Small machine shops want vises and trays loaded all day without fencing off the machine. They need a six-axis collaborative robot arm with a two-finger gripper that stands on a table beside the operator. It must notice a person near its forearm or wrist before it touches them. Operators teach it by leading the wrist by hand, and need controls there. Tools must change unattended. If power or air fails, the arm must stay where it is, and neither tool nor part may drop.

Most moves lie well inside full reach. The arm works indoors, among dust and splashed water. Dealers repair it, so each joint must come apart at a bench with hand tools, and any spare must fit any arm.

We are a specialist robot maker that machines and assembles in small batches. We can't take on tooling meant for tens of thousands of parts a year, and one fitter builds a joint from start to finish.

| Need | Target or limit |
|---|---|
| Volume | 600 a year |
| Payload, tooling included | 5 kg |
| Working radius | 900 mm |
| Joint speed | 180°/s |
| Joint travel | ±360°; elbow at least ±145° |
| Repeatability | ±0.02 mm |
| Mass with tooling | 30 kg at most |
| Supply | 48 V DC, 150 W on average; air at 6 bar |
| Protection | IP54 |
| Person sensed | from 50 mm or more |
| Parts gripped | 10 to 20 mm wide, at least 145 N a jaw |
| Tool face | ISO 9409-1-50-4-M6 |
| Table | four M8 and two 8 mm dowels on a 132 mm circle |

---

## What full stretch asks of each joint

I size the joints with the arm level and 5 kg at 900 mm. With estimated link masses, the shoulder (J2) holds 9.81 × (8.9×0.21 + 5.1×0.63 + 2.2×0.78 + 7.9×0.90) = 136 N m. For the wrist I put the whole payload at the finger tips, 197 mm below the flange. If the tool also points outward, that payload hangs at 427 + 357 + √(116² + 302²) = 1,107 mm, and J2 holds about 145 N m, which its drive may give only for a while.

| Joint | Holds, N m | Drive's limit, lasting / peak | Motor × 101 × 0.75 |
|---|---|---|---|
| J1 base | no gravity load | 140 / 200 | 144 |
| J2 shoulder | 136; tool outward 145 | 140 / 200 | 144 |
| J3 elbow | 54; tool outward 63 | 140 / 150 | 144 |
| J4 wrist | 18 | 24 / 50 | 32 |
| J5 wrist | 16 | 24 / 50 | 32 |
| J6 tool | little, load on its axis | 24 / 50 | 32 |

Two joint sizes therefore cover all six axes. 180°/s is 30 rpm, or 3,030 rpm at the motor, so both motors are wound for 3,100 rpm at 48 V.

## Two housings, used three times each

Each joint is a complete module in a tee-shaped housing: output at one end, cap at the other, and a branch that joins it to the neighbouring link or joint. Three large housings and three small ones make 1,800 of each a year, and a dealer stocks two types.

The links are 427 and 357 mm, and the wrist adds 116 mm: 900 mm from J2 to J6. The upper arm stands 147 mm beside J1, and the elbow brings the forearm back to 25 mm. That leaves 17 mm between the upper arm's ends and the forearm's skin. ISO 13854 asks 25 mm to spare a finger, so the skin must prove to stop the arm in time, or the elbow must grow. A full fold would put J4 only 70 mm from J2's axis, inside the shoulder housing, so the elbow is limited to ±160°.

| Choice | Alternative | Why it loses |
|---|---|---|
| Size 25 strain wave reducer in large joints | Size 32, over 140 mm wide against 110 | Scaled by volume it adds about 1.3 kg a joint, or 4 kg: 31 kg before the housings grow |
| Motor in each joint | Motors in the base, with belts | Belts have to cross joints that turn ±360°, and one joint can't be serviced alone |
| Radial coupling screws | Axial screws in an outer flange | M5 heads outside the 117 mm neck make it at least 134 mm wide |
| Capacitive skin | Torque sensors | They respond only after contact |
| Spring-closed gripper | Air-closed gripper | It drops the part when air fails |

## Inside a joint

From the output inwards lie reducer, bulkhead, frameless motor, brake, encoders and driver. A crossed roller bearing in the reducer carries the link. An absolute 19-bit encoder reads the output itself; at 900 mm one count is 2π × 900 / 2¹⁹ = 0.011 mm. A second encoder serves the motor.

The spring-applied brakes hold 2.4 × 101 = 242 N m at a large output and 0.5 × 101 = 50.5 N m at a small one, both above the loads in the table.

The large driver loses about 5 W at 14 A. An aluminium bridge leads part of this to the brake plate; I estimate 19 K above the joint.

## Ten couplings that hold by friction

Each link's spigot fits a mouth as H6/g6. Two unevenly set dowels clock it. Radial M4 screws, 16 on the large size and 12 on the small, clamp the neck at 6 kN each. At the loosest fit 22 kN go into closing the neck. With a friction of 0.1, the large coupling holds 0.1 × (96 − 22) × 48 = 355 N m and the small one 0.1 × (72 − 22) × 31 = 155 N m. An emergency stop is estimated at 262 and 115 N m, still to be tested.

At the upper arm's waist, 84 mm outside with a 5 mm wall, 262 N m gives 11 MPa.

The dowels slip into holes reamed 0.1 mm over, so that spares interchange: dowel holes can miss each other by 0.04 mm, and 0.03 mm over would leave as little as 0.009 mm a side. Rubber rings cover the screws.

## Wires inside, air outside

The harness runs through each hollow shaft in a PTFE liner and twists between ties on both sides. 360° over 141 mm is 2,550°/m in a large joint; over 129 mm it is 2,790°/m in a small one. The chosen wire bears 2,990°/m.

The small liner's bore is 7 mm, so two 4 mm air tubes can't pass. They run outside, strapped to both long links.

## Sensing a hand

Copper electrodes lie under silicone on forearm and wrist, each before a driven guard foil that hides the casting. The forearm's skin is in two halves on rigid carriers, screwed together. Each wrist sleeve is one piece, opens at a slit under the branch and pulls off over the cap. Five keys, the middle one for hand guiding, sit on J6's cap.

## Gripper and changer

A spring pushes a wedge down 11 mm and closes each jaw by 8 mm. The fingers close from 24 to 8 mm apart. The spring gives 365 N shut, so each jaw gets 365 × 11 / (2 × 8) = 251 N before friction.

To open, the 40 mm piston gives π/4 × (40² − 10²) × 0.6 = 707 N at 6 bar, against 477 N of spring. The bought changer is locked by a spring and unlocked by air.

## How the pieces are made

| Pieces | Material | Process and what it asks |
|---|---|---|
| Housings, base, elbow, long links | A356 | Sand cast on cores, which form the cable way round the corner; seats machined |
| Caps, trims, elbow cover | ABS | Injection moulded, with tapered sides |
| Forearm carriers | PBT-GF30 | Injection moulded as two like halves |
| Output flanges, brake plates, tool flange | 6061-T6 | Turned, then drilled |
| Motor shafts | 42CrMo4 | Turned; bearing seats ground |
| Encoder plates | S235 | Laser cut, reamed |
| Rings; skins and keypad | NBR; silicone | Pressed and cured |
| Electrodes, guards | Copper | Laser cut, rolled or bent |
| Gripper body, fingers | 7075-T6 | Milled |
| Jaws, wedge | 42CrMo4 | Milled; wedge slots ground |
| Piston | Stainless 303 | Turned in one with its rod |

Reducers, motors, brakes, bearings, encoders, connectors and changer are bought.

## Building and repairing it

The fitter builds each module at the bench: stator, shaft, brake plate, reducer, brake, motor encoder ring, output, encoder plate, absolute ring, driver. The arm then grows from the base, with the harness threaded at each joint; elbow, forearm and J4 are joined first and go on as one. A ring goes over each coupling once its screws are tight. Caps, wrist skins and tooling follow. For service, the cap comes off with four screws; on large joints a taped trim hides them, and on small joints the sleeve comes off first. The absolute encoder ring is held by set screws, so the output can be withdrawn.

## Check against the brief

| Target | Verdict |
|---|---|
| 600 a year | Met by the processes chosen; no high-volume tooling, as the commonest moulding, a cable guard, makes 8 × 600 = 4,800. Fitters' hours for 3,600 joints are to be timed |
| 5 kg | Not shown yet at 900 mm: J2 holds 136 of 140 N m on estimated masses, so the links must be weighed before release. Missed for lasting work with the tool pointing outward: 145 N m |
| 900 mm | Met: 900 mm, J2 to J6 |
| 180°/s | 3,030 of 3,100 rpm; to be tested under load. Unfenced, the speed cap keeps the stretched arm slower |
| Travel | Elbow met, ±160°. The other joints turn ±360° bare, the shoulder only where the table doesn't stop it; missed with the air tubes fitted |
| ±0.02 mm | To be tested |
| 30 kg | 27 to 27.5 kg on estimated masses; the first arm must be weighed |
| 48 V, 150 W | Voltage met; average power to be tested |
| 6 bar air | Met: 707 N against 477 N |
| IP54 | To be tested |
| Sensing from 50 mm | To be tested. At 180°/s and 900 mm the wrist crosses 50 mm in 18 ms, too fast to stop, so the controller caps the speed whenever the arm works unfenced, at a value that stopping tests must give; loading then takes longer |
| 10 to 20 mm parts | Met: 8 to 24 mm on the fingers' flats, and upright round parts from 8 + 2 × 0.6 = 9.2 mm in the notches, which are 0.6 mm deep in each finger. At 2 mm deep they would centre round parts more firmly, but miss those under 12 mm |
| 145 N a jaw | 251 N before friction; to be tested |
| Holding without power or air | Arm met by calculation: brakes hold 242 against 145 N m, and 50.5 against 18. Tool met: the changer's spring lock is rated for 16 kg. Part not shown: 3 kg at a friction of 0.1 takes 3 × 9.81 / (2 × 0.1) = 147 N a jaw, more in a hard stop; to be tested with oily parts |
| Tool face, table | Met: four M6 on 50 mm with a 6 mm dowel; four 9 mm holes and two 8 mm dowel holes on 132 mm |
| Unattended tool change | Changer drawn; a tool stand and a lock sensor aren't in the model yet |
| Leading by hand | Keys drawn; the push needed through the 101:1 reducers is to be measured |
| Bench repair | Met for reducer, brake and encoders, with hand tools and a puller; the stator is bonded in and is replaced with its housing |
| Spares fit any arm | Met by calculation, and still to be tested: dowel holes at opposite ends of their 0.04 mm zones miss by 0.04 mm, against (0.1 − 0.012) / 2 = 0.044 mm of play a side round the thickest m6 dowel. A swapped joint needs its zero set again, and the taught points checked, as a long link can sit slightly twisted |

These weak spots stay open. J2 has 3 % in hand at 900 mm and none with the tool pointing outward, and the large reducers' mean torque over a cycle must stay under 87 N m, so the controller limits long work at full stretch. The small joints' wires have 7 % of twist in hand, which a life test must confirm. The joints have no hard stops, so a lost turn count could tear the wires: they need stops or safety-rated limits. The gripper doesn't report its jaw position, so a missed part goes unseen: it needs a sensor, with contacts across the changer. The tooling takes 2 to 2.5 kg of the payload.

Three misses have no cheap cure, so I ask the buyer: may the arm hold 5 kg with the tool outward only for a while, turn less than ±360° with the air tubes fitted, and have a failed stator replaced with its housing? Curing them takes a size 32 reducer and a stronger motor in J2, and with them a third joint size to make and stock, an electric gripper and changer, and a new stator seat.

The speed cap still needs its value from the stopping tests. They hold up the arm's release.

design.py (build123d, millimetres) builds the pieces and their assembly, and ends with product, the parts list, where each made piece names the folder of its shop programs. Its other words: bodies: what moves as one, the first standing still; joins: how the copies of a body hold; joints: a tree, each at 0 in the pose drawn; stops: copies that meet at the end of a range; loops: pins that close a linkage; couples: gears, screws, belts and cables; springs: their two ends; order: each copy with the way it comes from, and how far; show: about six seconds of the product at work; stands: false if it is held, hung or bolted down; mounted: what a wall, door or bench holds; along: threaded on before the wire is fixed; yearly: how many are made in a year; spec: the ratings, loads, sizes and flows of such a product; drives: what moves each axis; tools: tool points with their payload; unit: two parts of one bought reducer or screw; harnesses: wires and cables with their ends, holds and runs, cut to length; tolerances: datums, sizes and fits that matter, by piece. Part 1 of 4:

FILE: design.py
"""Six-axis collaborative arm for 5 kg at 900 mm, with proximity skin, tool changer and parallel gripper."""
import math
from functools import cache
from itertools import pairwise
from types import SimpleNamespace

from build123d import *


# ---------------------------------------------------------------- axes and pose
SHOULDER_HEIGHT = 147
UPPER_ARM = 427
FOREARM = 357
FLANGE_FACE = -105  # from J5, along J6
BASE_TURN = 22
UPPER_ARM_LEAN = 13.5  # back from upright
FOREARM_DROP = 26  # below level
TOOL_TURN = -85
RATIO = 101  # 200 and 202 teeth, flexspline held

# ---------------------------------------------------------------- threads
PITCH = {2: 0.4, 2.5: 0.45, 3: 0.5, 4: 0.7, 5: 0.8, 6: 1}
CLEARANCE = {2: 2.4, 2.5: 2.9, 3: 3.4, 4: 4.5, 5: 5.5, 6: 6.6}
HEAD = {2: 3.8, 2.5: 4.5, 3: 5.5, 4: 7, 5: 8.5, 6: 10}
COUNTERBORE = {2: 4.2, 3: 6, 4: 7.5, 5: 9.5, 6: 11}
KEY = {2: 1.5, 2.5: 2, 3: 2.5, 4: 3, 5: 4, 6: 5}

# ---------------------------------------------------------------- couplings
# Every link ends in a mouth or a spigot, which fit as H6/g6. Two unevenly set dowels clock them and catch a slip. With the shoulder pressed home,
# radial screws under a blue ring clamp the neck onto the dry spigot with 6 kN each. At the loosest fit 22 kN of their sum go into closing the neck;
# at a friction of 0.1 the rest holds 355 N m of bending on the large size and 155 on the small, against 262 and 115 in an emergency stop.
# All screws in metal go in with threadlocker; those of couplings and reducers are of class 12.9.
NECK = 7.5
RING_THICK = 1.5
RING_LAP, RING_LIP, RING_RUB = 0.8, 41.5, 0.15  # on a turning joint the greased ring rubs on the next housing's skirt: round it, or in the wrist on its face
RING_STRETCH = 0.012
RADIAL, RADIAL_HOLE = 4, 4.3
RADIAL_BACK, RADIAL_GRIP = 3.8, 7.5  # from the mouth's face, and length in the spigot
HEAD_SEAT, HEAD_SEAT_CORNER = 11.2, 2  # each head lies on the flat floor of a notch in the neck
SPIGOT_PLAY, COUPLING_PLAY, RUBBER_GRIP = 0.02, 0.012, 0.2  # a side
DOWEL_DEEP = 5  # in each of two pieces
DOWEL_GRIP = 0.02
DOWEL_PLAY = 0.03  # each pair of dowels slips into holes from an oversize reamer
CLOCK_PLAY, DOWEL_POSITION = 0.1, 0.04  # a coupling's slip holes are wider, as its dowel holes can miss by the width of the zone in which they lie
LEAD_IN = 0.5

# ---------------------------------------------------------------- joint modules
# A module's z is its axis, from output to cap
SEAM_SLANT = 22.5
GASKET, GASKET_GAP = 3, 2
GASKET_EDGES = (0.2, 3.8)  # behind the outer skin
GATE_ROOM = 0.5
SEAL_WIDE, SEAL_BOSS_WALL = 4, 4.5
LEDGE_Z = 6
PILOT_Z = 4.5
BEARING_TOP = 8
BEARING_GRIP, BEARING_BOND = 0.006, 0.015  # a side: m5 on the shaft; room for retaining compound in the housing
BRAKE_Z, BRAKE_TOP = 12, 28
SPACER_HIGH, ENCODER_PLATE, STEADY_WIDE = 6, 3.04, 4
PLATE_Z = BRAKE_TOP + SPACER_HIGH
PLATE_TOP = PLATE_Z + ENCODER_PLATE
READER_THICK, READER_DEEP, READER_SCREWS, READER_GAP, READER_TURN = 4, 9, 7.5, 0.3, 7
CODE_RING_THICK, CODE_HUB_HIGH, CODE_HUB_WALL, CODE_HUB_ANGLES = 3, 3, 3, (135, 225)
MOTOR_RING_Z, OUTPUT_RING_Z = PLATE_Z - 3.5, PLATE_Z + 3.5
TUBE_TOP, TUBE_SKIM, TUBE_GRIP = OUTPUT_RING_Z + CODE_RING_THICK + CODE_HUB_HIGH, 0.25, 0.02
BOARD_Z, BOARD_THICK = 45, 1.6
BOARD_TOP = BOARD_Z + BOARD_THICK
BRACKET_HIGH, HUB_POST = 12, 20
PILLAR_ANGLES = (45, 135, 225, 315)
PLATE_SCREW_ANGLES = (90, 270)
BRAKE_ANGLES = (0, 120, 240)
MOTOR_LEADS_AT, BRAKE_LEADS_AT = 72, 285
STAGE_Y, STAGE_PITCH = 25, 6.4  # the row of six transistors under a large driver
BRIDGE, BRIDGE_Y, BRIDGE_WINDOW, BRIDGE_CORNER = (58, 9, 30.9), 27, (42.6, 26), 2.2
BRIDGE_SCREWS, BRIDGE_SUNK, BRIDGE_RELIEF = 25, 3, (7.5, 2.4)
GAP_PAD = (37, 6, 1.5)  # squeezed to 1.1
LINER_WALL, LINER_FLARE = 0.5, 0.9

LARGE = SimpleNamespace(
    name="Large",
    # z, half the width over the flats, fullness (2 is a circle)
    rows=((-68.5, 58.5, 2), (-40, 60.6, 2), (-10, 62, 2), (12, 62, 2.01), (35, 60.6, 2.08), (55, 58.2, 2.2), (68, 55.5, 2.36), (77, 52.6, 2.5)),
    blend=(84, 66.5, 63),  # how far the branch wraps round the barrel, and down and up it
    r=58.5, mouth=78, skirt=-68.5, gap=0.5, seam=42, top=80, cap_wall=2.5, ceiling=75.3, pillar_high=22,
    spigot=48, spigot_long=11, radial_count=16, radial_long=12, dowel=4, dowel_circle=51.4, flange_rim=54.4, flange_screw=30,
    room=((56.5, 30), (54.5, 48), (51, 66)), pocket=53, pocket_from=28,
    seat=-34, gear=55, gear_circle=51, gear_count=12, m=4, screw_long=30,
    brim=3, outer_ring=18, race=44.5, roller=4.4, rigid_z=-56, rigid_thick=10, rigid=42.5, teeth=32, output_circle=38.5,
    shaft=15, shaft_end=14, flat=13, shaft_bore=10.5, clip=(13.3, 1.5, 3.2, 4.7), cam_hub=9, tip_seal=(12.5, 16, 4),
    seal=20, bearing=21, bearing_wide=7, race_gap=(16.9, 19), floor=-26.5, wave=(20.8, 17.5, 0.5, 0.8),
    stator=42.5, stack_z=-20, stack=18, winding=5.5, rim=2.2, air_gap=31.5, rotor=25.5, poles=16,
    pillar=47, brake=30, code_ring=22, code_seat=12.5, tube=9.5, tube_bore=7.5, steady=(8.5, 9.5, 11.5),
    board=43, board_hole=9, pegs=(13, 36), post=20,
    leads={"motor": 88, "brake": 58, "motor encoder": 48, "output encoder": 45},
)
SMALL = SimpleNamespace(
    name="Small",
    rows=((-57.5, 43, 2), (-51, 43, 2), (-44, 43, 2), (-37, 43, 2), (-30, 42.6, 2), (-24, 41.7, 2), (-18, 41.1, 2), (-10, 41, 2), (0, 41, 2), (10, 41, 2),
          (20, 41, 2), (33, 40.5, 2.03), (48, 39.7, 2.08), (58, 39, 2.14), (68, 38.3, 2.2), (75, 37.8, 2.25), (82, 37.2, 2.3)),
    blend=(84, 50, 48),
    r=39, mouth=57, skirt=-57.5, gap=1.5, seam=42, top=84, cap_wall=2, ceiling=81.9, pillar_high=27,
    spigot=31, spigot_long=9, radial_count=12, radial_long=10, dowel=3, dowel_circle=34.3, flange_rim=37, flange_screw=20,
    room=((36.5, 28), (35.5, 46), (34.5, 62)), pocket=34.5, pocket_from=18,
    seat=-29, gear=40, gear_circle=37, gear_count=12, m=3, screw_long=25,
    brim=3, outer_ring=15, race=32, roller=3.2, rigid_z=-49, rigid_thick=6.5, rigid=30, teeth=22, output_circle=27,
    shaft=8.5, shaft_end=8, flat=7.3, shaft_bore=6, clip=(7.6, 1, 2.2, 3.7), cam_hub=6.5, tip_seal=(7, 10, 3),
    seal=12.5, bearing=13, bearing_wide=5, race_gap=(9.95, 11.5), floor=-20.5, wave=(12.8, 10.7, 0.3, 0.6),
    stator=25, stack_z=-15, stack=14, winding=4, rim=1.6, air_gap=17.5, rotor=13, poles=20,
    pillar=30, brake=19.5, code_ring=13, code_seat=7, tube=5.5, tube_bore=4, steady=(5, 5.8, 7.5),
    board=29.5, board_hole=5.5, pegs=(10, 24), post=BRACKET_HIGH,
    leads={"motor": 88, "brake": 58, "motor encoder": 43, "output encoder": 36},
)

# ---------------------------------------------------------------- cap faces
CROWN_EDGE = (51.2, 2.5)  # half width and fullness
TRIM_OUTER, TRIM_INNER, TRIM_SUNK, TRIM_THICK = (50, 2.5), (39, 2.9), 1.5, 2
DISH_RIM, DISH_FLOOR, DISH_DEEP = (37.8, 2.9), (32, 2.9), 2.5
PRY_WIDE, PRY_HIGH = 6, 0.8  # a blade gets under the trim here
BEZEL, BEZEL_BORE, BEZEL_TOP, KEYPAD_THICK = 19, 17, 90, 1.5
BEZEL_ROOT = 1  # the fillet on both its sides
BUTTON_CIRCLE, BUTTON_SCREWS, SWITCH_HIGH = 10.5, 12, 2.1

# ---------------------------------------------------------------- base
FOOT = ((0, 75.2, 2.6), (10, 75, 2.6))
FLARE = ((10, 73, 2.6), (22, 66.8, 2.42), (38, 62, 2.22), (55, 59.5, 2.08), (70.5, 58.5, 2))
BOLT_CIRCLE, BOLT_HOLE, BOLT_POCKET, POCKET_SPLAY = 66, 9, 8.3, 20  # four M8 on 132
BASE_DOWEL, BASE_DOWEL_DEEP = 8, 8  # two H7 holes on the bolt circle
BASE_ROOM, BASE_OPENING = 53, 48  # the room narrows to the opening's size again under the neck, which the wall feeds as it freezes
COVER, COVER_THICK, COVER_SUNK, COVER_SCREWS = 58, 1.52, 4, 53
SOCKET_PAD, SOCKET_Z, SOCKET_FLAT, SOCKET_HOLE, SOCKET_SCREWS = 68, 36, 15, 22, 15  # size 3A bulkhead housing

# ---------------------------------------------------------------- long links (radius, distance from the lower joint)
UPPER_ARM_LINE = ((58.5, 78), (57, 90), (49, 128), (44, 165), (42, 213.5), (44, 262), (49, 299), (57, 337), (58.5, 349))
FOREARM_LINE = ((39, 88), (37.5, 100), (33, 135), (30, 189), (33, 243), (37.5, 278), (39, 290))
UPPER_ARM_WALL, FOREARM_WALL, LINK_ROUNDING = 5, 4.5, 5
ELBOW_ROWS = ((-45.5, 58.5, 2), (-20, 59.5, 2.02), (5, 59, 2.12), (30, 56.4, 2.3), (50, 53, 2.5))
ELBOW_BLEND = (58, 45, 48)
ELBOW_MOUTH, ELBOW_BRANCH, ELBOW_END, ELBOW_TOP = 53, 78, 50, 57
ELBOW_GASKET, ELBOW_GASKET_GAP = 1.5, 1.2
ELBOW_LEDGE, ELBOW_BORE, ELBOW_OPENING, SKIN_BOARD_SCREWS = 40, 43.5, 34, 38.5

# ---------------------------------------------------------------- proximity skin
SLEEVE_LINE = ((46.5, 64), (45.2, 110), (43.7, 150), (42.8, 190), (43.3, 225), (44.6, 260), (46.5, 298.5))
SLEEVE_BORE, SLEEVE_SCREWS, SLEEVE_SCREW_R, SLEEVE_GRIP = 39.5, (76, 89, 278, 291), 42.2, 4
CARRIER_WALL, CARRIER_BOSS, INSERT_DEEP = 1.5, 2.6, 4.6  # the rigid shell that the silicone is moulded on
CARRIER_LANDS, CARRIER_PEG, CARRIER_PEG_Z = ((80, 87), (291, 296)), 3, 83.5  # the lands bear on the forearm's ends, and a peg keys each half to it
WRIST_ROWS = ((-57.5, 47.5, 2), (-30, 47.7, 2), (0, 48.3, 2), (28, 47.6, 2.02), (56, 46.1, 2.12), (81, 44.5, 2.3))
WRIST_BLEND = (85, 52, 54)
WRIST_COLLAR, WRIST_REACH, WRIST_STEP, WRIST_TOP = 47, 57.5, 1.3, 88
WRIST_CREASE = ((-55, 4), (-32, 8), (-14, 22), (-6, 45), (6, 66), (28, 75), (60, 77))  # x, z
HEM, HEM_WIDE, HEM_DEEP = 5, 0.8, 0.4  # a line round the wrist sleeves' skirt
COLLAR_SEAM, WRIST_CROWN = 50.5, (33, 27, 1.8)  # the line round the collar's root; the raised middle of the end
WRIST_SLIT, WRIST_LUG, WRIST_LUG_HIGH = 1, ((43, 10), (56, 5)), 13  # the sleeve opens under its branch, through a lug (x, half width)
CLASP_AT, CLASP_POCKET, CLASP_GRIP, CLASP_BARREL, CLASP_HEAD = (51.8, -52.3), (7.5, 5.6), 7, 3, 5  # x, z
FLUTE_PITCH, FLUTE_SLANT, FLUTE_DEEP = 12, 32, 0.7
# Behind each electrode lie a foam spacer and a guard foil, which the sensor drives so that the electrode doesn't see the casting. Inner radius, ends and arc
FOIL, FOAM = 0.3, 0.5
FOREARM_FOIL, WRIST_FOIL, CAP_FOIL = (SLEEVE_BORE - FOIL, 112, 266, 170), (44.3, -53, 24, 224), (41.8, 25, 78, 356)
FOREARM_GUARD, WRIST_GUARD, CAP_GUARD = (37.9, *FOREARM_FOIL[1:]), (43.5, *WRIST_FOIL[1:]), (41, CAP_FOIL[1], 74, CAP_FOIL[3])
WRIST_PAD, SKIRT_PAD, CAP_PAD = (41, -19, 21, 200), (43, -53, -38, WRIST_FOIL[3]), (39, 62, 71, CAP_FOIL[3])
CAP_FOIL_LIFT = 3
# A ring of each foil covers the cap's face; its tongue bends down, and is stuck inside that foil's band with conductive adhesive
END_FOIL, END_WELL, END_GUARD_Z, END_FOIL_Z = (BEZEL + BEZEL_ROOT + 0.3, 36), 7, SMALL.top, SMALL.top + FOIL + FOAM
TONGUE_WIDE, TONGUE_BEND, TONGUE_LAP, CAP_LEAD_R = 6, 4, 3, 27
FOREARM_LEAD_HOLE, WRIST_LEAD_HOLE, LEAD_HOLE, CORE_HOLE, FOREARM_GUARD_SEAT = 150, 15.5, 6, 2, 32

# ---------------------------------------------------------------- tool flange, ISO 9409-1-50-4-M6
ISO_CIRCLE, ISO_RECESS, ISO_RECESS_DEEP, ISO_PILOT, ISO_DOWEL = 25, 15.75, 6, 31.5, 6
TOOL_BODY_END, TOOL_LEDGE, TOOL_FLOOR, TOOL_BOARD_SCREWS = -98, -88, -91, 27
TOOL_BOARD_ANGLES = (90, 180, 270)
TOOL_SEAM, TOOL_SEAM_DEEP = (-76.2, -75.5), 0.3
TOOL_SOCKET_AT, TOOL_SOCKET_Z, TOOL_SOCKET_SEAT, TOOL_SOCKET_FLAT = -15, -83, 37.5, 13
TOOL_TIE_Y, TOOL_TIE_HOLES = 13, 3.5  # the bus is tied to the board here

# ---------------------------------------------------------------- tooling (z from the flange's face; the jaws run along x)
ADAPTER, ADAPTER_THICK = 41, 20
CHANGER, CHANGER_HALF, CHANGER_PILOT, CHANGER_RECESS, CHANGER_LOCK, CHANGER_SCREWS = 37, 13, 20, 3, 14, 30
CHANGER_SEAT = CHANGER_PILOT + 0.05  # leaves room for the scatter between the changer's pilot and its dowel hole
MASTER_ANGLES, TOOL_SIDE_ANGLES = (15, 105, 195, 285), (60, 120, 240, 300)
BALL, BALL_CIRCLE, BALL_Z = 5, 13.2, -39
LOCK_BORE, LOCK_FLOOR, LOCK_ROOF, LOCK_LIFT, LOCK_TAPER = 15, -31, -20.5, 5, 5
CHANGER_PIN, CHANGER_PIN_ANGLES, CHANGER_DOWEL, PORT_BUSH = 5, (40, 215), 5, (6, 3.5)
FITTING_X, FITTING_Y, FITTING_HIGH = 7, -47, 16.7
MOUNT, MOUNT_THICK, MOUNT_EDGE = 43, 28, 1
PARTING_Z = -ADAPTER_THICK - CHANGER_HALF
MOUNT_Z = PARTING_Z - CHANGER_HALF
GRIPPER_Z = MOUNT_Z - MOUNT_THICK
AIR_X, AIR_BORE = 32, 2.5
GRIPPER = (100, 50, 69)
GRIPPER_SCREWS, GRIPPER_DOWELS, GRIPPER_DOWEL_ANGLES = (30, 16), 37, (12, 180)  # the dowels let it on one way round only
SENSOR_SLOT_Z, SENSOR_SLOT, SENSOR_SLOT_DEEP = -16, 4, 3
LID, LID_THICK, LID_SCREWS, LID_CUP, LID_TOP, LID_ROOM = 27, 4, 24, 19.2, 25.4, 0.8
CYLINDER, CYLINDER_FLOOR, CYLINDER_LEAD_IN, ROD, ROD_SEAL_Z, STROKE, JAW_STROKE = 20, -28, 1.5, 5, -31, 11, 8
SPRING_WIRE, SPRING_OUTER, SPRING_COILS, SPRING_FREE = 3.6, 34, 6, 83  # 477 N with the jaws open, 365 N shut: 4.5 bar opens them fully
SPRING_ROOM, SPRING_SEAT, SPRING_TOP = 17.4, -13, 23
PORT_Z, END_THREADS = -26.6, (-6, -33.5)
GROOVE_DEEP, GROOVE_WIDE = 1.2, 2
PISTON_Z, PISTON_THICK = -9.5, 6
WEDGE_ROOM_Z, WEDGE_Z, WEDGE = -34, -35, (52, 10, 24.5)
WEDGE_ROOM = (WEDGE[0], WEDGE[1] + 1)
TEE_Z, TEE_HIGH, TEE_WIDE, TEE_NECK, SLIDE_PLAY = -49, 10, 36, 24, 0.04
JAW_FROM, JAW_END, JAW_FORK, JAW_Z, JAW_WIDE = JAW_STROKE + 1, GRIPPER[0] / 2 + JAW_STROKE, (78, WEDGE[1] + 0.4), -GRIPPER[2] - 2, TEE_WIDE - 1
PIN_X, PIN_Z, PIN, PIN_SEAT, ROLLER = 19, -53.5, 6, 5.98, 8
FINGER_SCREW_X, FINGER_SCREW_Y, FINGER_CLAMP = 43, 6, 12
FINGER_DOWEL, FINGER_DOWELS = 3, ((28, 8.5), (34, -8.5))
NOTCH, NOTCH_DEEP = 12, 0.6  # just deeper than the serrations, so round parts bear on its smooth floor
SERRATION, SERRATION_DEEP, SERRATION_PITCH = 1.5, 0.5, 2
FINGER_FROM, FINGER_WIDE, FINGER_HIGH, TIP_THICK, TIP_NECK, TIP_NECK_HIGH, TIP_HIGH = 12, 30, 33.5, 10, 12, 5, 14

# ---------------------------------------------------------------- sockets on the boards (x, y, turn)
PLUGS = {
    "Large driver board": {"hub": (3, -19, 0), "branch": (29, -12, 0), "motor": (0, 35.5, 0), "brake": (9, -35, 0),
                           "motor encoder": (-34, 7, 90), "output encoder": (-34, -7, 90)},
    "Small driver board": {"hub": (1, -13.5, 0), "branch": (17, -9, 0), "motor": (0, 24, 0), "brake": (5, -23, 0),
                           "motor encoder": (-22, 6, 90), "output encoder": (-22.5, -5, 90), "electrode": (-7.5, -22.5, 0), "cap electrode": (-11, -11, 0),
                           "keys": (11.2, 20.6, 0)},
    "Skin board": {"hub": (-12, 12, 90), "branch": (12, 2, 90), "electrodes": (14, -12, 90)},
    "Tool board": {"hub": (13, 11, 90), "tool": (-17, 0, 90)},
    "Button board": {"keys": (0, 0, 0)},
}

# ---------------------------------------------------------------- air line
HOSE = 4
STRAP_WIDE, STRAP_THICK, UPPER_STRAP_AT, FORE_STRAP_AT = 21, 2, 220, 186
STRAP_RADII, LOOP_SLANTS, LOOP_WIDE = (42.3, 43.1), (57, -20), 10

X, Y, Z = Vector(1, 0, 0), Vector(0, 1, 0), Vector(0, 0, 1)
UP = (Align.CENTER, Align.CENTER, Align.MIN)
DOWN = (Align.CENTER, Align.CENTER, Align.MAX)
FLIP = Rot(180, 0, 0)
ACROSS = (90, 270)


# ================================================================ shared features
def sin(angle):
    return math.sin(math.radians(angle))


def cos(angle):
    return math.cos(math.radians(angle))


def polar(r, angle, z=0):
    return Vector(r * cos(angle), r * sin(angle), z)


def spaced(count, shift=0):
    return [(k + shift) * 360 / count for k in range(count)]


def frame(origin, z_dir, x_dir):
    return Plane(origin, x_dir=x_dir, z_dir=z_dir).location


def on_circle(r, angles, z, facing=1):
    """Places on a bolt circle, looking up or down."""
    return [frame(polar(r, a, z), Z * facing, X) for a in angles]


def on_rim(r, angles, z):
    """Places round a cylinder, looking outward."""
    return [frame(polar(r, a, z), polar(1, a), Z) for a in angles]


def turned(profile):
    """The solid of revolution about z of a closed run of (radius, z)."""
    with BuildPart() as part:
        with BuildSketch(Plane.XZ):
            with BuildLine():
                Polyline(*profile, close=True)
            make_face()
        revolve(axis=Axis.Z)
    return part.part


def ring(inner, outer, low, high):
    return turned([(inner, low), (outer, low), (outer, high), (inner, high)])


def tapped(m, deep):
    """A blind thread from z = 0 down, with its tap drill three pitches deeper."""
    core, end = (m - PITCH[m]) / 2, -deep - 3 * PITCH[m]
    return turned([(0, 0), (m / 2, 0), (m / 2, -deep), (core, -deep), (core, end), (0, end)])


def counterbored(hole, bore, sunk, deep):
    return turned([(0, 0), (bore / 2, 0), (bore / 2, -sunk), (hole / 2, -sunk), (hole / 2, -deep), (0, -deep)])


def drilled(d, deep):
    return ring(0, d / 2, -deep, 0)


def cut(tool, places=(Location(),)):
    """Takes the tool out of the part that is being built, at each place."""
    add([place * tool for place in places], mode=Mode.SUBTRACT)


def hoop(points):
    return Wire([Edge.make_spline(list(points), periodic=True, parameters=list(range(len(points) + 1)))])


def rounded_square(z, half, fullness):
    return Face(hoop([polar(half / (abs(cos(a)) ** fullness + abs(sin(a)) ** fullness) ** (1 / fullness), a, z) for a in range(180, 540, 10)]))


@cache
def barrel(rows, ruled=False):
    with BuildPart() as part:
        loft([rounded_square(*row) for row in rows], ruled=ruled)
    return part.part


def slimmer(rows, by):
    return tuple((z, half - by, fullness) for z, half, fullness in rows)


@cache
def tee(rows, radius, reach, blend):
    """A barrel with a round branch along +x that flares into it."""
    trunk, (wrap, down, up), rails = barrel(rows), blend, []
    for a in range(270, 630, 10):
        start = Vector(reach, radius * cos(a), radius * sin(a))
        full = (abs(cos(a)) ** 2.5 + abs(sin(a)) ** 2.5) ** -0.4
        outward = polar(1, wrap * cos(a) * full)
        ray = Axis((0, 0, (up if sin(a) > 0 else down) * sin(a) * full), outward)
        end, normal = max(trunk.find_intersection_points(ray), key=lambda hit: hit[0].dot(outward))
        end -= normal * 0.4
        knee = start - X * min((start - end).dot(normal) / normal.X, (0.8 if abs(cos(a)) > 0.7 else 1.2) * (reach - end.X))
        flare = [start * (1 - t) ** 2 + knee * 2 * t * (1 - t) + end * t * t for t in (0, 0.25, 0.5, 0.75, 1)]
        rails.append([*flare, Vector(-5, start.Y / 2, start.Z / 2)])
    hoops = [hoop(points) for points in zip(*rails)]
    faces = [Face(hoops[0]), *Shell.make_loft(hoops[:-1]).faces(), *Shell.make_loft(hoops[-2:], ruled=True).faces(), Face(hoops[-1])]
    with BuildPart() as part:
        add(trunk)
        add(Solid(Shell(faces)).fix())
    return part.part


def waisted(line, before=(), after=(), rounding=0):
    """The solid of revolution under a smooth line of (radius, z), with straight runs before and after it."""
    before, after = [*before, line[0]], [line[-1], *after]
    with BuildPart() as part:
        with BuildSketch(Plane.XZ):
            with BuildLine():
                Spline(*line)
                Polyline(*after, (0, after[-1][1]), (0, before[0][1]), *before)
            make_face()
            if rounding:
                fillet(edges().filter_by(GeomType.BSPLINE).vertices(), rounding)
        revolve(axis=Axis.Z)
    return part.part


# ================================================================ couplings
def radial_angles(s):
    return spaced(s.radial_count, 0.5)


def neck(s):
    """A mouth's neck; its face is z = 0, looking up."""
    return ring(0, s.r - RING_THICK, -NECK, 0)


def mouth_bore(s):
    return [(s.spigot + LEAD_IN, 0), (s.spigot, -LEAD_IN), (s.spigot, -s.spigot_long - 2)]


def mouth_holes(s, place):
    return [place * p for p in on_rim(s.r - RING_THICK, radial_angles(s), -RADIAL_BACK)]


def radial_sunk(s):
    return s.r - RING_THICK - s.spigot - s.radial_long + RADIAL_GRIP


def coupling_dowels(s, place, facing=1):
    return [place * p for p in on_circle(s.dowel_circle, (0, 180 - 360 / s.radial_count), 0, facing)]


def head_seat_floor(s):
    return s.r - RING_THICK - radial_sunk(s)


def head_seats(s):
    with BuildPart() as part:
        with BuildSketch():
            with PolarLocations(head_seat_floor(s) + HEAD_SEAT / 2, s.radial_count, radial_angles(s)[0]):
                RectangleRounded(HEAD_SEAT, HEAD_SEAT, HEAD_SEAT_CORNER)
        extrude(amount=-NECK)
    return part.part


def cut_mouth(s, place):
    cut(turned([(0, 0), *mouth_bore(s), (0, mouth_bore(s)[-1][1])]), [place])
    cut(head_seats(s), [place])
    cut(drilled(RADIAL_HOLE, s.r - s.spigot), mouth_holes(s, place))
    cut(drilled(s.dowel - DOWEL_GRIP, DOWEL_DEEP), coupling_dowels(s, place))


def spigot(s, shoulder, way):
    """From the tip of a spigot that points up (1) or down (-1) to its shoulder."""
    r, tip = s.spigot - COUPLING_PLAY, shoulder + way * s.spigot_long
    return [(r - LEAD_IN, tip), (r, tip - way * LEAD_IN), (r, shoulder)]


def branch_mouth(reach):
    return frame((reach, 0, 0), X, Z)


def output_z(s):
    return s.skirt - s.gap


# ================================================================ joint housings and caps
def seam_plane(s, lift=0):
    return Plane((0, 0, s.seam), x_dir=(cos(SEAM_SLANT), 0, sin(SEAM_SLANT)), z_dir=(-sin(SEAM_SLANT), 0, cos(SEAM_SLANT))).offset(lift)


def housing_outside(s):
    return tee(s.rows, s.r, s.mouth - NECK, s.blend)


def seal_z(s):
    return s.floor - s.bearing_wide - 1.5 - SEAL_WIDE


def gear_bore(s):
    """From the skirt to the bulkhead: the reducer's seat."""
    r = s.gear + SPIGOT_PLAY
    return [(r + LEAD_IN, s.skirt), (r, s.skirt + LEAD_IN), (r, s.seat), (s.race - 1, s.seat)]


def bulkhead(s):
    """The cast face within that seat, and the boss that reaches into the flexspline."""
    boss = s.seal + SEAL_BOSS_WALL
    return [(s.race - 2, s.seat + 1), (boss + 2, s.seat + 1), (boss + 0.3, s.seat - 1), (boss, seal_z(s))]


def seal_bore(s):
    z = seal_z(s)
    return [(s.seal + LEAD_IN, z), (s.seal, z + LEAD_IN), (s.seal, z + SEAL_WIDE), (s.race_gap[1], z + SEAL_WIDE)]


def motor_bore(s):
    """From the ledge to the bulkhead: seats of stator and front bearing."""
    r, clear, stop = s.stator + 0.025, s.stator - s.rim + 1, s.floor - s.bearing_wide
    seat = s.bearing + BEARING_BOND
    return [(r + LEAD_IN, LEDGE_Z), (r, LEDGE_Z - LEAD_IN), (r, s.stack_z), (clear, s.stack_z), (clear, s.floor), (s.bearing + LEAD_IN, s.floor),
            (seat, s.floor - LEAD_IN), (seat, stop), (s.race_gap[1], stop), seal_bore(s)[-1]]


def cap_room(s):
    """From the seam down to the ledge."""
    return [*s.room[::-1], (s.room[0][0], LEDGE_Z)]


def cable_pocket(s):
    """The cored way from the cap's room, past the motor, to the branch's mouth."""
    end = s.mouth - s.spigot_long
    with BuildPart() as part:
        add(branch_mouth(0) * turned([(0, s.pocket_from), (s.pocket - 3, s.pocket_from), (s.pocket, s.pocket_from + 3),
                                      (s.pocket, end - 5), (s.spigot - 2, end), (0, end)]))
        cut(turned([(0, s.skirt), (s.gear + 4.5, s.skirt), (s.gear + 4.5, s.seat + 5), (s.gear_circle + 4, s.seat + 4 * s.m + 1),
                    (s.stator + 5, LEDGE_Z - 15), (s.stator + 5, LEDGE_Z + 2), (0, LEDGE_Z + 2)]))
        cut(ring(0, 5, s.seat, LEDGE_Z + 2), on_circle(s.pillar, (45, -45), 0))
    return part.part


def skirt_step(s):
    return s.r - RING_THICK + RING_RUB


def wrist_lead_hole():
    return on_rim(SMALL.r + 3, [180], WRIST_LEAD_HOLE)


def housing(s):
    with BuildPart() as part:
        add(housing_outside(s))
        split(bisect_by=seam_plane(s), keep=Keep.BOTTOM)
        add(branch_mouth(s.mouth) * neck(s))
        cut(turned([(0, s.skirt), *gear_bore(s), *bulkhead(s), *seal_bore(s), *motor_bore(s)[-2::-1], *cap_room(s)[::-1], (0, s.room[-1][1])]))
        cut(cable_pocket(s))
        cut_mouth(s, branch_mouth(s.mouth))
        cut(tapped(s.m, gear_thread(s)), on_circle(s.gear_circle, spaced(s.gear_count, 0.5), s.seat, -1))
        cut(tapped(3, 8), on_circle(s.pillar, PLATE_SCREW_ANGLES + PILLAR_ANGLES, LEDGE_Z))
        if s is SMALL:
            cut(drilled(LEAD_HOLE, 8), wrist_lead_hole())
        else:
            cut(ring(skirt_step(s), s.r + 2, s.skirt, s.skirt + RING_LAP))
    return part.part


def gear_thread(s):
    return s.screw_long - s.brim - s.outer_ring + 1.5


def make_large_housing():
    return housing(LARGE)


def make_small_housing():
    return housing(SMALL)


def band(outer, inner, low, high, lean):
    """A rounded-square band whose sides close in by lean from low to high."""
    with BuildPart() as part:
        add(barrel(((low, *outer), (high, outer[0] - lean, outer[1])), True))
        cut(barrel(((low, *inner), (high, inner[0] + lean, inner[1])), True))
    return part.part


def pry_slot(high):
    with BuildPart() as part:
        with Locations((TRIM_OUTER[0], 0, 0)):
            Box(PRY_WIDE, PRY_WIDE, high, align=UP)
    return part.part


def cut_crown(top):
    """The dish in a large cap's face, and the channel for its trim."""
    cut(barrel(((top - DISH_DEEP, *DISH_FLOOR), (top - DISH_DEEP + 0.7, 35.2, 2.9), (top, *DISH_RIM))))
    cut(band(TRIM_OUTER, TRIM_INNER, top - TRIM_SUNK, top, -0.05))
    cut(pry_slot(TRIM_SUNK), [Pos(0, 0, top - TRIM_SUNK)])


def cap_boss_z(s):
    return BOARD_TOP + s.pillar_high


def screw_well(seat, top):
    return turned([(0, seat), (3, seat), (3.15, top), (0, top)])


def cap_inside(s, wall, ceiling):
    with BuildPart() as part:
        add(barrel(slimmer(s.rows, wall)))
        if ceiling < s.rows[-1][0]:
            split(bisect_by=Plane.XY.offset(ceiling), keep=Keep.BOTTOM)
        fillet(faces().sort_by(Axis.Z)[-1].edges(), s.cap_wall / 2)
    return part.part


def cap_lead_hole(z):
    return Pos(-CAP_LEAD_R, 0, z)


def cap(s):
    z, half, fullness = s.rows[-1]
    low = cap_boss_z(s)
    with BuildPart() as part:
        add(barrel(s.rows))
        add(barrel((s.rows[-1], (s.top, half - 1.4, fullness)), True))
        cut(cap_inside(s, s.cap_wall, s.ceiling))
        split(bisect_by=seam_plane(s, GASKET_GAP), keep=Keep.TOP)
        places = on_circle(s.pillar, PILLAR_ANGLES, 0)
        add([p * turned([(0, low), (4.6, low), (4.75, s.ceiling), (0, s.ceiling)]) for p in places])
        cut(screw_well(low + 2, s.top), places)
        cut(ring(0, CLEARANCE[3] / 2, low, low + 2), places)
        if s is LARGE:
            cut_crown(s.top)
        else:
            cut(drilled(LEAD_HOLE, s.top - s.ceiling), [cap_lead_hole(s.top)])
    return part.part


def make_large_cap():
    return cap(LARGE)


@cache
def make_small_cap():
    return cap(SMALL)


def make_button_cap():
    with BuildPart() as part:
        add(make_small_cap())
        add(turned([(BEZEL_BORE - 0.1, SMALL.top), (BEZEL + 0.1, SMALL.top), (BEZEL, BEZEL_TOP), (BEZEL_BORE, BEZEL_TOP)]))
        fillet(edges().filter_by(GeomType.CIRCLE).filter_by_position(Axis.Z, SMALL.top - 0.1, SMALL.top + 0.1).sort_by(SortBy.RADIUS)[-2:], BEZEL_ROOT)
        places = on_circle(BUTTON_SCREWS, (45, 225), SMALL.top)
        add([p * turned([(0, -7), (2.3, -7), (2.4, -2), (0, -2)]) for p in places])
        cut(turned([(0, 0), (0.87, 0), (0.82, -5.8), (0, -5.8)]), places)
        cut(ring(0, 8, SMALL.ceiling, SMALL.top))
    return part.part


def make_keypad():
    face, switch = BEZEL_TOP + KEYPAD_THICK, SMALL.top + BOARD_THICK + SWITCH_HIGH + 0.3
    grip = BEZEL_BORE + 2 * RUBBER_GRIP
    with BuildPart() as part:
        add(turned([(0, BEZEL_TOP), (BEZEL_BORE - 1.5, BEZEL_TOP), (BEZEL_BORE - 1.5, BEZEL_TOP - 3), (BEZEL_BORE - 0.2, BEZEL_TOP - 3),
                    (grip, BEZEL_TOP - 2.2), (grip, BEZEL_TOP), (BEZEL, BEZEL_TOP), (BEZEL - 0.5, face), (0, face)]))
        with BuildSketch(Plane.XY.offset(face)):
            Circle(15)
            Circle(7, mode=Mode.SUBTRACT)
            for angle in (45, 135):
                Rectangle(2 * BEZEL, 2, rotation=angle, mode=Mode.SUBTRACT)
            Circle(5)
        extrude(amount=1.2)
        add([p * ring(0, 1.3, switch, BEZEL_TOP) for p in [Location(), *on_circle(BUTTON_CIRCLE, spaced(4), 0)]])
    return part.part


def make_cap_trim():
    with BuildPart() as part:
        add(band((TRIM_OUTER[0] - 0.2, TRIM_OUTER[1]), (TRIM_INNER[0] + 0.2, TRIM_INNER[1]), 0, TRIM_THICK, 0.3))
        cut(pry_slot(PRY_HIGH))
    return part.part


def rim_gasket(outer, inner, thick):
    with BuildPart() as part:
        extrude(Face(outer.outer_wire(), [inner.outer_wire()]), amount=thick, dir=Z)
        split(bisect_by=Plane.YZ.offset(outer.bounding_box().min.X + GATE_ROOM))
    return part.part


def gasket(s):
    plane = seam_plane(s, GASKET_GAP / 2)
    return rim_gasket(*[plane.to_local_coords(barrel(slimmer(s.rows, by)).intersect(plane * Face.make_rect(200, 200)).faces()[0]) for by in GASKET_EDGES], GASKET)


def make_large_gasket():
    return gasket(LARGE)


def make_small_gasket():
    return gasket(SMALL)


def blue_ring(s, lap):
    return ring((s.r - RING_THICK) * (1 - RING_STRETCH), s.r, -NECK, lap)


def make_large_joint_ring():
    return blue_ring(LARGE, LARGE.gap + RING_LAP - 0.1)


def make_small_joint_ring():
    top = SMALL.gap + RING_RUB
    with BuildPart() as part:
        add(blue_ring(SMALL, top))
        add(ring(SMALL.r, RING_LIP, top - RING_LAP, top))
    return part.part


def make_upper_arm_ring():
    return blue_ring(LARGE, 0)


def make_forearm_ring():
    return blue_ring(SMALL, 0)


# ================================================================ made parts inside a joint
def rigid_face(s):
    return s.rigid_z - s.rigid_thick


def flange_back(s):
    return output_z(s) - s.spigot_long


def tip_seal_z(s):
    """Floor and mouth of the seat of the seal that runs on the motor shaft's tip."""
    mouth = clip_groove(s)[0] - 2
    return mouth - s.tip_seal[2], mouth


def flange_outside(s):
    top = output_z(s) + DOWEL_DEEP + LEAD_IN
    return [*spigot(s, output_z(s), -1), (s.flange_rim, output_z(s)), (s.flange_rim, top - 0.2), (s.flange_rim - 0.2, top)]


def flange_inside(s):
    """From the reducer's side: pilot of the rigid ring, and room for the wave generator."""
    face, top, pilot = rigid_face(s), flange_outside(s)[-1][1], s.rigid + SPIGOT_PLAY
    return [(pilot + LEAD_IN, top), (pilot, top - LEAD_IN), (pilot, face), (s.teeth + 0.5, face), (s.teeth + 0.5, tip_seal_z(s)[1])]


def flange_bore(s):
    """Seats of tip seal and cable tube."""
    (floor, mouth), seal, seat, back = tip_seal_z(s), s.tip_seal[1], s.tube - TUBE_SKIM - TUBE_GRIP, flange_back(s)
    return [(seal + 0.3, mouth), (seal, mouth - 0.3), (seal, floor), (seat + 0.3, floor), (seat, floor - 0.3), (seat, back + 1), (s.tube_bore, back + 1), (s.tube_bore, back)]


def flange_screw_z(s):
    return flange_back(s) + s.m + 1


def output_holes(s, z, facing=1):
    return on_circle(s.output_circle, spaced(s.radial_count), z, facing)


def output_flange(s):
    back = flange_back(s)
    with BuildPart() as part:
        add(turned([*flange_outside(s), *flange_inside(s), *flange_bore(s)]))
        cut(counterbored(CLEARANCE[s.m], COUNTERBORE[s.m], flange_screw_z(s) - back, 20), output_holes(s, back, -1))
        cut(tapped(RADIAL, RADIAL_GRIP + 1.5), on_rim(s.spigot, radial_angles(s), output_z(s) - RADIAL_BACK))
        cut(drilled(s.dowel + CLOCK_PLAY, DOWEL_DEEP + 1), coupling_dowels(s, Pos(0, 0, output_z(s)), -1))
    return part.part


def make_large_output_flange():
    return output_flange(LARGE)


def make_small_output_flange():
    return output_flange(SMALL)


def tube_outside(s):
    """From the top: one seat for code ring and steady bearing, and the foot that is pressed into the flange."""
    low, seat, shoulder = flange_back(s) + 1, s.steady[0] - 0.005, PLATE_Z - 0.3
    step, foot = tip_seal_z(s)[0] + 0.5, s.tube - TUBE_SKIM
    return [(seat - 0.3, TUBE_TOP), (seat, TUBE_TOP - 0.3), (seat, shoulder), (s.tube, shoulder), (s.tube, step), (foot, step), (foot, low + LEAD_IN), (foot - 0.3, low)]


def cable_tube(s):
    return turned([*tube_outside(s), (s.tube_bore, flange_back(s) + 1), (s.tube_bore, TUBE_TOP)])


def make_large_cable_tube():
    return cable_tube(LARGE)


def make_small_cable_tube():
    return cable_tube(SMALL)


def cable_liner(s):
    """A PTFE tube, flared hot over both ends: the twisting wires touch nothing else."""
    r, low, high = s.tube_bore, flange_back(s) - LINER_WALL, TUBE_TOP + LINER_WALL
    with BuildPart() as part:
        add(ring(r - LINER_WALL, r + LINER_FLARE, low, high))
        cut(ring(r, r + LINER_FLARE, flange_back(s), TUBE_TOP))
        fillet(part.edges().filter_by(GeomType.CIRCLE).group_by(SortBy.RADIUS)[0], LINER_FLARE)
    return part.part


def make_large_cable_liner():
    return cable_liner(LARGE)


def make_small_cable_liner():
    return cable_liner(SMALL)


def make_small_cable_guard():
    r, grip = SMALL.tube_bore, SMALL.tube_bore + RUBBER_GRIP
    return turned([(r - 0.7, -5), (r - 0.1, -5), (grip, -4.2), (grip, 0), (r + 1, 0), (r + 1, 1.2), (r, 1.2), (r - 0.7, 0.5)])


def clip_groove(s):
    top = s.rigid_z - s.cam_hub
    return top - s.clip[1] - 0.1, top


def shaft_front(s, stock=0):
    """From the tip: tip seal's track, wave generator's seat, seal track and front bearing, up to the rotor's collar."""
    (tip, shoulder), collar = [z + 0.5 for z in tip_seal_z(s)], s.stack_z - 3.5
    track, cam, journal = s.tip_seal[0] + stock, s.shaft_end + BEARING_GRIP + stock, s.shaft + BEARING_GRIP + stock
    return [(track - 0.25, tip), (track, tip + LEAD_IN), (track, shoulder), (cam - 0.3, shoulder), (cam, shoulder + 0.3), (cam, s.rigid_z),
            (s.shaft - 0.15, s.rigid_z), (journal, s.rigid_z + 0.7),
            (journal, s.floor), (s.race_gap[0], s.floor), (s.race_gap[0], collar), (s.rotor + 1.5, collar), (s.rotor + 1.5, s.stack_z - 2)]


def shaft_rear(s, stock=0):
    """From the tip: code ring's seat, brake hub's seat, rear bearing and rotor's seat, up to the collar."""
    tip, shoulder, end, seat = MOTOR_RING_Z + CODE_RING_THICK, BEARING_TOP - s.bearing_wide, s.stack_z + s.stack + 1.5, s.rotor - 0.02
    code, journal = s.code_seat + BEARING_GRIP + stock, s.shaft + BEARING_GRIP + stock
    return [(code - 0.3, tip), (code, tip - 0.3), (code, MOTOR_RING_Z), (s.shaft_end, MOTOR_RING_Z), (s.shaft_end, BRAKE_Z),
            (journal, BRAKE_Z - 2), (journal, shoulder), (s.race_gap[0], shoulder), (s.race_gap[0], end),
            (seat - LEAD_IN, end), (seat, end - LEAD_IN), (seat, s.stack_z - 2), (s.rotor + 1.5, s.stack_z - 2)]


def shaft_flats(s):
    """Where the flats that drive wave generator and brake disc lie. The second runs on 1 mm under the disc's hub, so that the disc floats."""
    return [(shaft_front(s)[2][1], s.rigid_z), (BRAKE_Z, MOTOR_RING_Z)]


def motor_shaft(s):
    front, rear = shaft_front(s), shaft_rear(s)
    with BuildPart() as part:
        add(turned([*front, *rear[-2::-1], (s.shaft_bore, rear[0][1]), (s.shaft_bore, front[0][1])]))
        cut(ring(s.clip[0], s.shaft, *clip_groove(s)))
        for low, high in shaft_flats(s):
            with Locations((s.flat + 2, 0, low)):
                Box(4, 2 * s.shaft, high - low, align=UP, mode=Mode.SUBTRACT)
    return part.part


def make_large_motor_shaft():
    return motor_shaft(LARGE)


def make_small_motor_shaft():
    return motor_shaft(SMALL)


def plate_outside(s):
    low = BEARING_TOP - s.bearing_wide + 0.5
    return [(s.bearing + 3.5, low), (s.bearing + 3.5, PILOT_Z), (s.stator - 0.3, PILOT_Z), (s.stator, PILOT_Z + 0.3), (s.stator, LEDGE_Z),
            (s.pillar + 4, LEDGE_Z), (s.pillar + 4, BRAKE_Z)]


def plate_inside(s):
    """The rear bearing slides in its seat; under the wave generator's thrust its washer goes flat after 0.3, and stops the shaft."""
    low, seat, stop = plate_outside(s)[0][1], s.bearing + 0.005, BEARING_TOP + s.wave[3]
    return [(seat + LEAD_IN, low), (seat, low + LEAD_IN), (seat, stop), (s.shaft + 1.5, stop), (s.shaft + 1.5, BRAKE_Z)]


def lead_radius(s):
    return s.stator - s.rim - 1


def motor_lead_hole(s):
    """Takes a small cable guard, whose collar clears the brake."""
    return on_circle(max(lead_radius(s), s.brake + SMALL.tube_bore + 1.1), [MOTOR_LEADS_AT], BRAKE_Z)


def brake_plate(s):
    with BuildPart() as part:
        add(turned([*plate_outside(s), *plate_inside(s)[::-1]]))
        cut(drilled(CLEARANCE[3], 12), on_circle(s.pillar, PLATE_SCREW_ANGLES + PILLAR_ANGLES, BRAKE_Z))
        cut(drilled(3, 12), on_circle(s.brake, BRAKE_ANGLES, BRAKE_Z))
        cut(drilled(2 * SMALL.tube_bore, 12), motor_lead_hole(s))
        if s is LARGE:
            cut(drilled(3, 12), bridge_screws(BRAKE_Z))
    return part.part


def make_large_brake_plate():
    return brake_plate(LARGE)


def make_small_brake_plate():
    return brake_plate(SMALL)


def bridge_top():
    return BRAKE_Z + BRIDGE[2]


def bridge_screws(z):
    return [Pos(side * BRIDGE_SCREWS, BRIDGE_Y, z) for side in (1, -1)]


def bridge_windows():
    """Across and up from the feet: one over the brake, and a notch for the head of one of its screws."""
    (wide, high), (notch, deep) = BRIDGE_WINDOW, BRIDGE_RELIEF
    return [RectangleRounded(wide, 2 * high, BRIDGE_CORNER), Pos(LARGE.brake * cos(BRAKE_ANGLES[1]), high) * RectangleRounded(notch, 2 * deep, BRIDGE_CORNER)]


def make_heat_bridge():
    """Stands astride the brake, and leads the power stage's heat from a gap pad to brake plate and housing.
    At 14 A a large driver loses 5 W; at 6.7 K/W this way and 8.5 K/W into the air it runs 19 K warmer than the joint."""
    windows = bridge_windows()
    with BuildPart() as part:
        with Locations((0, BRIDGE_Y, BRAKE_Z)):
            Box(*BRIDGE, align=UP)
        with BuildSketch(Plane.XZ.offset(-BRIDGE_Y)):
            with Locations((0, BRAKE_Z)):
                add(windows)
        extrude(amount=BRIDGE[1], both=True, mode=Mode.SUBTRACT)
        cut(counterbored(CLEARANCE[3], COUNTERBORE[3], BRIDGE_SUNK, BRIDGE[2]), bridge_screws(bridge_top()))
    return part.part


def make_gap_pad():
    with BuildPart() as part:
        with Locations((0, BRIDGE_Y - (BRIDGE[1] - GAP_PAD[1]) / 2, bridge_top())):
            Box(*GAP_PAD, align=UP)
    return part.part


def brake_outline(s, bore):
    with BuildSketch() as sketch:
        Circle(s.brake)
        with PolarLocations(s.brake, 3):
            Circle(4)
            Circle(CLEARANCE[3] / 2, mode=Mode.SUBTRACT)
        Circle(bore, mode=Mode.SUBTRACT)
    return sketch.sketch


def reader_place(s, side):
    """The motor's read head hangs under the encoder plate (-1), the output's stands on it (1)."""
    return Rot(0, 0, side * READER_TURN) * frame((-s.code_ring - READER_GAP - READER_DEEP / 2, 0, PLATE_TOP if side > 0 else PLATE_Z), Z * side, X)


def reader_screws(s, side, above=READER_THICK):
    return [reader_place(s, side) * Pos(0, y, above) for y in (READER_SCREWS, -READER_SCREWS)]


def reader_threads(s):
    return [Pos(p.position.X, p.position.Y, ENCODER_PLATE) for side in (1, -1) for p in reader_screws(s, side)]


def encoder_plate(s):
    with BuildPart() as part:
        with BuildSketch():
            add(brake_outline(s, s.steady[2] + BEARING_BOND))
            with Locations((-s.code_ring - 2, 0)):
                RectangleRounded(14, 26, 2)
        extrude(amount=ENCODER_PLATE)
        cut(drilled(2, ENCODER_PLATE), reader_threads(s))
    return part.part


def make_large_encoder_plate():
    return encoder_plate(LARGE)


def make_small_encoder_plate():
    return encoder_plate(SMALL)


def cut_peg_holes(s, place):
    cut(drilled(2, 2), [place * Pos(x, 0, 0) for x in s.pegs])


def crosswise(z):
    """Where a cable bracket stands on the base's cover and on the skin board."""
    return Pos(0, 0, z) * Rot(0, 0, 90)


def driver_board(s):
    with BuildPart() as part:
        with BuildSketch():
            Circle(s.board)
            with PolarLocations(s.pillar - 1.5, 4, start_angle=PILLAR_ANGLES[0]):
                Circle(5.5)
            Circle(s.board_hole, mode=Mode.SUBTRACT)
        extrude(amount=BOARD_THICK)
        cut(drilled(3.2, 2), on_circle(s.pillar, PILLAR_ANGLES, BOARD_THICK))
        cut_peg_holes(s, Pos(0, 0, BOARD_THICK))
    return part.part


def make_large_driver_board():
    return driver_board(LARGE)


def make_small_driver_board():
    return driver_board(SMALL)

def cable_bracket(s, staked=True):
    """A bridge across the driver, on two pegs that are heat-staked under it; the harness is tied to the bar at each end."""
    peg, under = 0.92, -BOARD_THICK
    end = [(0, under - 0.9), (1, under - 0.9), (1.6, under - 0.4), (1.6, under), (peg, under)] if staked else [(0, under - 2.23), (peg, under - 2.23)]
    with BuildPart() as part:
        with BuildSketch(Plane.XZ):
            with Locations(((3 + s.board) / 2, BRACKET_HIGH / 2)):
                RectangleRounded(s.board - 3, BRACKET_HIGH, 1.5)
            for x, high in ((7, HUB_POST), (s.board - 4, s.post)):
                with Locations((x, high / 2)):
                    RectangleRounded(8, high, 1.5)
                with Locations((x, high - BRACKET_HIGH / 2)):
                    RectangleRounded(3, 5, 0.8, mode=Mode.SUBTRACT)
        extrude(amount=1.25, both=True)
        add([Pos(x, 0, 0) * turned([*end, (peg, 0), (0, 0)]) for x in s.pegs])
    return part.part


def make_large_cable_bracket():
    return cable_bracket(LARGE)


def make_small_cable_bracket():
    return cable_bracket(SMALL)


# ================================================================ bought parts inside a joint
def gear_holes(s):
    cut(drilled(CLEARANCE[s.m], 30), on_circle(s.gear_circle, spaced(s.gear_count, 0.5), s.seat))


def roller_z(s):
    return s.seat - s.brim - s.outer_ring / 2


def raceway(s):
    z, half = roller_z(s), s.roller * 0.73
    return turned([(s.race - half, z), (s.race, z - half), (s.race + half, z), (s.race, z + half)])


def make_flexspline(s):
    """The thin steel hat; its teeth are left out"""
    cup, web = s.teeth - 1.1, s.seat - 0.7
    with BuildPart() as part:
        add(turned([(cup, rigid_face(s)), (s.teeth - 0.1, rigid_face(s)), (s.teeth - 0.1, s.rigid_z), (cup + 0.5, s.rigid_z + 1), (cup + 0.5, web - 0.5),
                    (s.race, web - 0.5), (s.race, s.seat - s.brim), (s.gear, s.seat - s.brim), (s.gear, s.seat - LEAD_IN), (s.gear - LEAD_IN, s.seat),
                    (s.race, s.seat), (s.race, web), (cup, web)]))
        gear_holes(s)
    return part.part


def make_output_bearing_outer(s):
    with BuildPart() as part:
        add(ring(s.race + 0.05, s.gear, s.seat - s.brim - s.outer_ring, s.seat - s.brim))
        cut(raceway(s))
        gear_holes(s)
    return part.part


def make_output_bearing_inner(s):
    with BuildPart() as part:
        add(ring(s.teeth + 0.5, s.race - 0.05, s.rigid_z, s.seat - s.brim - 0.5))
        cut(raceway(s))
        cut(drilled(s.m, 3 * s.m), output_holes(s, s.rigid_z, -1))
    return part.part


def make_crossed_rollers(s):
    with BuildPart() as part:
        with Locations(*[Rot(0, 0, a) * Pos(s.race, 0, roller_z(s)) * Rot(0, 45 + 90 * k, 0) for k, a in enumerate(spaced(36))]):
            Cylinder(s.roller / 2, s.roller - 0.2)
    return part.part


def make_rigid_ring(s):
    with BuildPart() as part:
        add(turned([(s.teeth, rigid_face(s)), (s.rigid - LEAD_IN, rigid_face(s)), (s.rigid, rigid_face(s) + LEAD_IN), (s.rigid, s.rigid_z), (s.teeth, s.rigid_z)]))
        cut(drilled(CLEARANCE[s.m], 12), output_holes(s, s.rigid_z))
    return part.part


def cut_flatted_bore(s, low, high, play=0):
    with BuildSketch(Plane.XY.offset(low)) as sketch:
        Circle(s.shaft_end + play)
        split(bisect_by=Plane.YZ.offset(s.flat + play), keep=Keep.BOTTOM)
    extrude(sketch.sketch, amount=high - low, mode=Mode.SUBTRACT)


def make_wave_generator(s):
    """The cam in its thin ball bearing; the cam's few tenths of ovality are left out"""
    low, high, outer = s.rigid_z - s.cam_hub, s.rigid_z, s.teeth - 1.15
    ball = 0.3 * s.cam_hub
    with BuildPart() as part:
        add(ring(0, outer - 0.6 - 2 * ball, low, high))
        add(ring(outer - 1.2, outer, low, high))
        with Locations(*on_rim(outer - 0.9 - ball, spaced(17, 0.5), (low + high) / 2)):
            Sphere(ball)
        cut_flatted_bore(s, low, high)
        cut(turned([(0, high - 0.3), (s.shaft_end - 0.05, high - 0.3), (s.shaft_end + 0.25, high), (0, high)]))
    return part.part


def make_stator(s):
    with BuildPart() as part:
        with BuildSketch(Plane.XY.offset(s.stack_z)):
            Circle(s.stator)
            Circle(s.air_gap, mode=Mode.SUBTRACT)
            with PolarLocations(s.air_gap, 18):
                Rectangle(2.4, 1.2, mode=Mode.SUBTRACT)
        extrude(amount=s.stack)
        chamfer(part.edges().filter_by(GeomType.CIRCLE).group_by(SortBy.RADIUS)[-1], 0.3)
    return part.part


def make_windings(s):
    with BuildPart() as part:
        for z, way in ((s.stack_z, -1), (s.stack_z + s.stack, 1)):
            add(ring(s.air_gap + 1.3, s.stator - s.rim, z, z + way * s.winding))
            with Locations((0, 0, z + way * s.winding)), PolarLocations(s.air_gap + 4, 18):
                Box(14, 0.8, 1.5 * s.winding, mode=Mode.SUBTRACT)
    return part.part


def make_rotor(s):
    with BuildPart() as part:
        with BuildSketch(Plane.XY.offset(s.stack_z - 2)):
            Circle(s.air_gap - 0.6)
            Circle(s.rotor, mode=Mode.SUBTRACT)
            with PolarLocations(s.air_gap - 0.6, s.poles):
                Rectangle(4, 0.5, mode=Mode.SUBTRACT)
        extrude(amount=s.stack + 4)
        chamfer(part.edges().filter_by(GeomType.CIRCLE).group_by(SortBy.RADIUS)[0], 0.4)
    return part.part


def race_ring(inner, outer, wide):
    with BuildPart() as part:
        add(ring(inner, outer, 0, wide))
        chamfer(part.edges().filter_by(GeomType.CIRCLE), 0.3)
    return part.part


def ball_track(bore, outer):
    """Radius of the balls' circle, and of a ball."""
    return (bore + outer) / 2, 0.265 * (outer - bore)


def motor_bearing(s):
    return s.shaft, s.race_gap[0], s.bearing, s.bearing_wide


def make_bearing_inner(bore, land, outer, wide):
    circle, ball = ball_track(bore, outer)
    with BuildPart() as part:
        add(race_ring(bore, land, wide))
        with Locations((0, 0, wide / 2)):
            Torus(circle, ball + 0.02, mode=Mode.SUBTRACT)
    return part.part


def make_bearing_outer(bore, land, outer, wide):
    """With the balls and both seals."""
    circle, ball = ball_track(bore, outer)
    with BuildPart() as part:
        add(race_ring(land + 0.2, outer, wide))
        with Locations(*on_rim(circle, spaced(14, 0.5), wide / 2)):
            Sphere(ball)
    return part.part


def make_wave_washer(s):
    outer, inner, thick, high = s.wave
    edges = [Edge.make_spline([polar(r, a, (high - thick) / 2 * (1 + cos(3 * a))) for a in spaced(36)], periodic=True) for r in (inner, outer)]
    with BuildPart() as part:
        extrude(Face.make_surface_from_curves(*edges), amount=thick, dir=Z)
    return part.part


def make_lip_seal(shaft, bore, wide):
    """The lip looks down, at the reducer's grease."""
    return turned([(bore, 0), (bore, wide - 0.5), (bore - 0.5, wide), (shaft + 0.8, wide), (shaft, 1), (shaft + 0.5, 0.3),
                   (shaft + 1.3, 0.3), (shaft + 1.6, wide - 1), (bore - 1, wide - 1), (bore - 1, 0)])


def make_shaft_circlip(s):
    inner, thick, wide, lug = s.clip
    with BuildPart() as part:
        with BuildSketch():
            with Locations((-0.2 * wide, 0)):
                Circle(inner + 0.8 * wide)
            with Locations(*[(inner + lug / 2 - 0.7, side * 3.6) for side in (1, -1)]):
                Circle(lug / 2 + 0.3)
                Circle(0.85, mode=Mode.SUBTRACT)
            Circle(inner, mode=Mode.SUBTRACT)
            with Locations((inner, 0)):
                Rectangle(3 * lug, 3.4, mode=Mode.SUBTRACT)
        extrude(amount=thick)
    return part.part


def make_brake_body(s):
    """Friction plate, three spacer sleeves and the coil body with its springs."""
    with BuildPart() as part:
        extrude(Pos(0, 0, BRAKE_Z) * brake_outline(s, s.shaft_end + 3), amount=BRAKE_TOP - BRAKE_Z)
        cut(ring(0, s.brake + 5, BRAKE_Z + 2, BRAKE_Z + 7.7))
        add([p * ring(1.8, 2.5, BRAKE_Z + 2, BRAKE_Z + 7.7) for p in on_circle(s.brake, BRAKE_ANGLES, 0)])
    return part.part


def make_brake_armature(s):
    with BuildPart() as part:
        add(ring(s.shaft_end + 3, s.brake, BRAKE_Z + 5.2, BRAKE_Z + 7.7))
        cut(drilled(5.1, 16), on_circle(s.brake, BRAKE_ANGLES, BRAKE_TOP))
    return part.part


def make_brake_disc(s):
    with BuildPart() as part:
        add(ring(0, s.brake - 3.2, BRAKE_Z + 2.1, BRAKE_Z + 5.1))
        add(ring(0, s.shaft_end + 2.3, BRAKE_Z + 1, BRAKE_Z + 9))
        cut_flatted_bore(s, BRAKE_Z, BRAKE_TOP, SPIGOT_PLAY)
    return part.part


def make_motor_code_ring(s):
    """A light press fit, with room under it for a puller."""
    return race_ring(s.code_seat, s.code_ring, CODE_RING_THICK)


def code_hub_screws(s):
    return on_rim(s.steady[0] + CODE_HUB_WALL, CODE_HUB_ANGLES, TUBE_TOP - CODE_HUB_HIGH / 2)
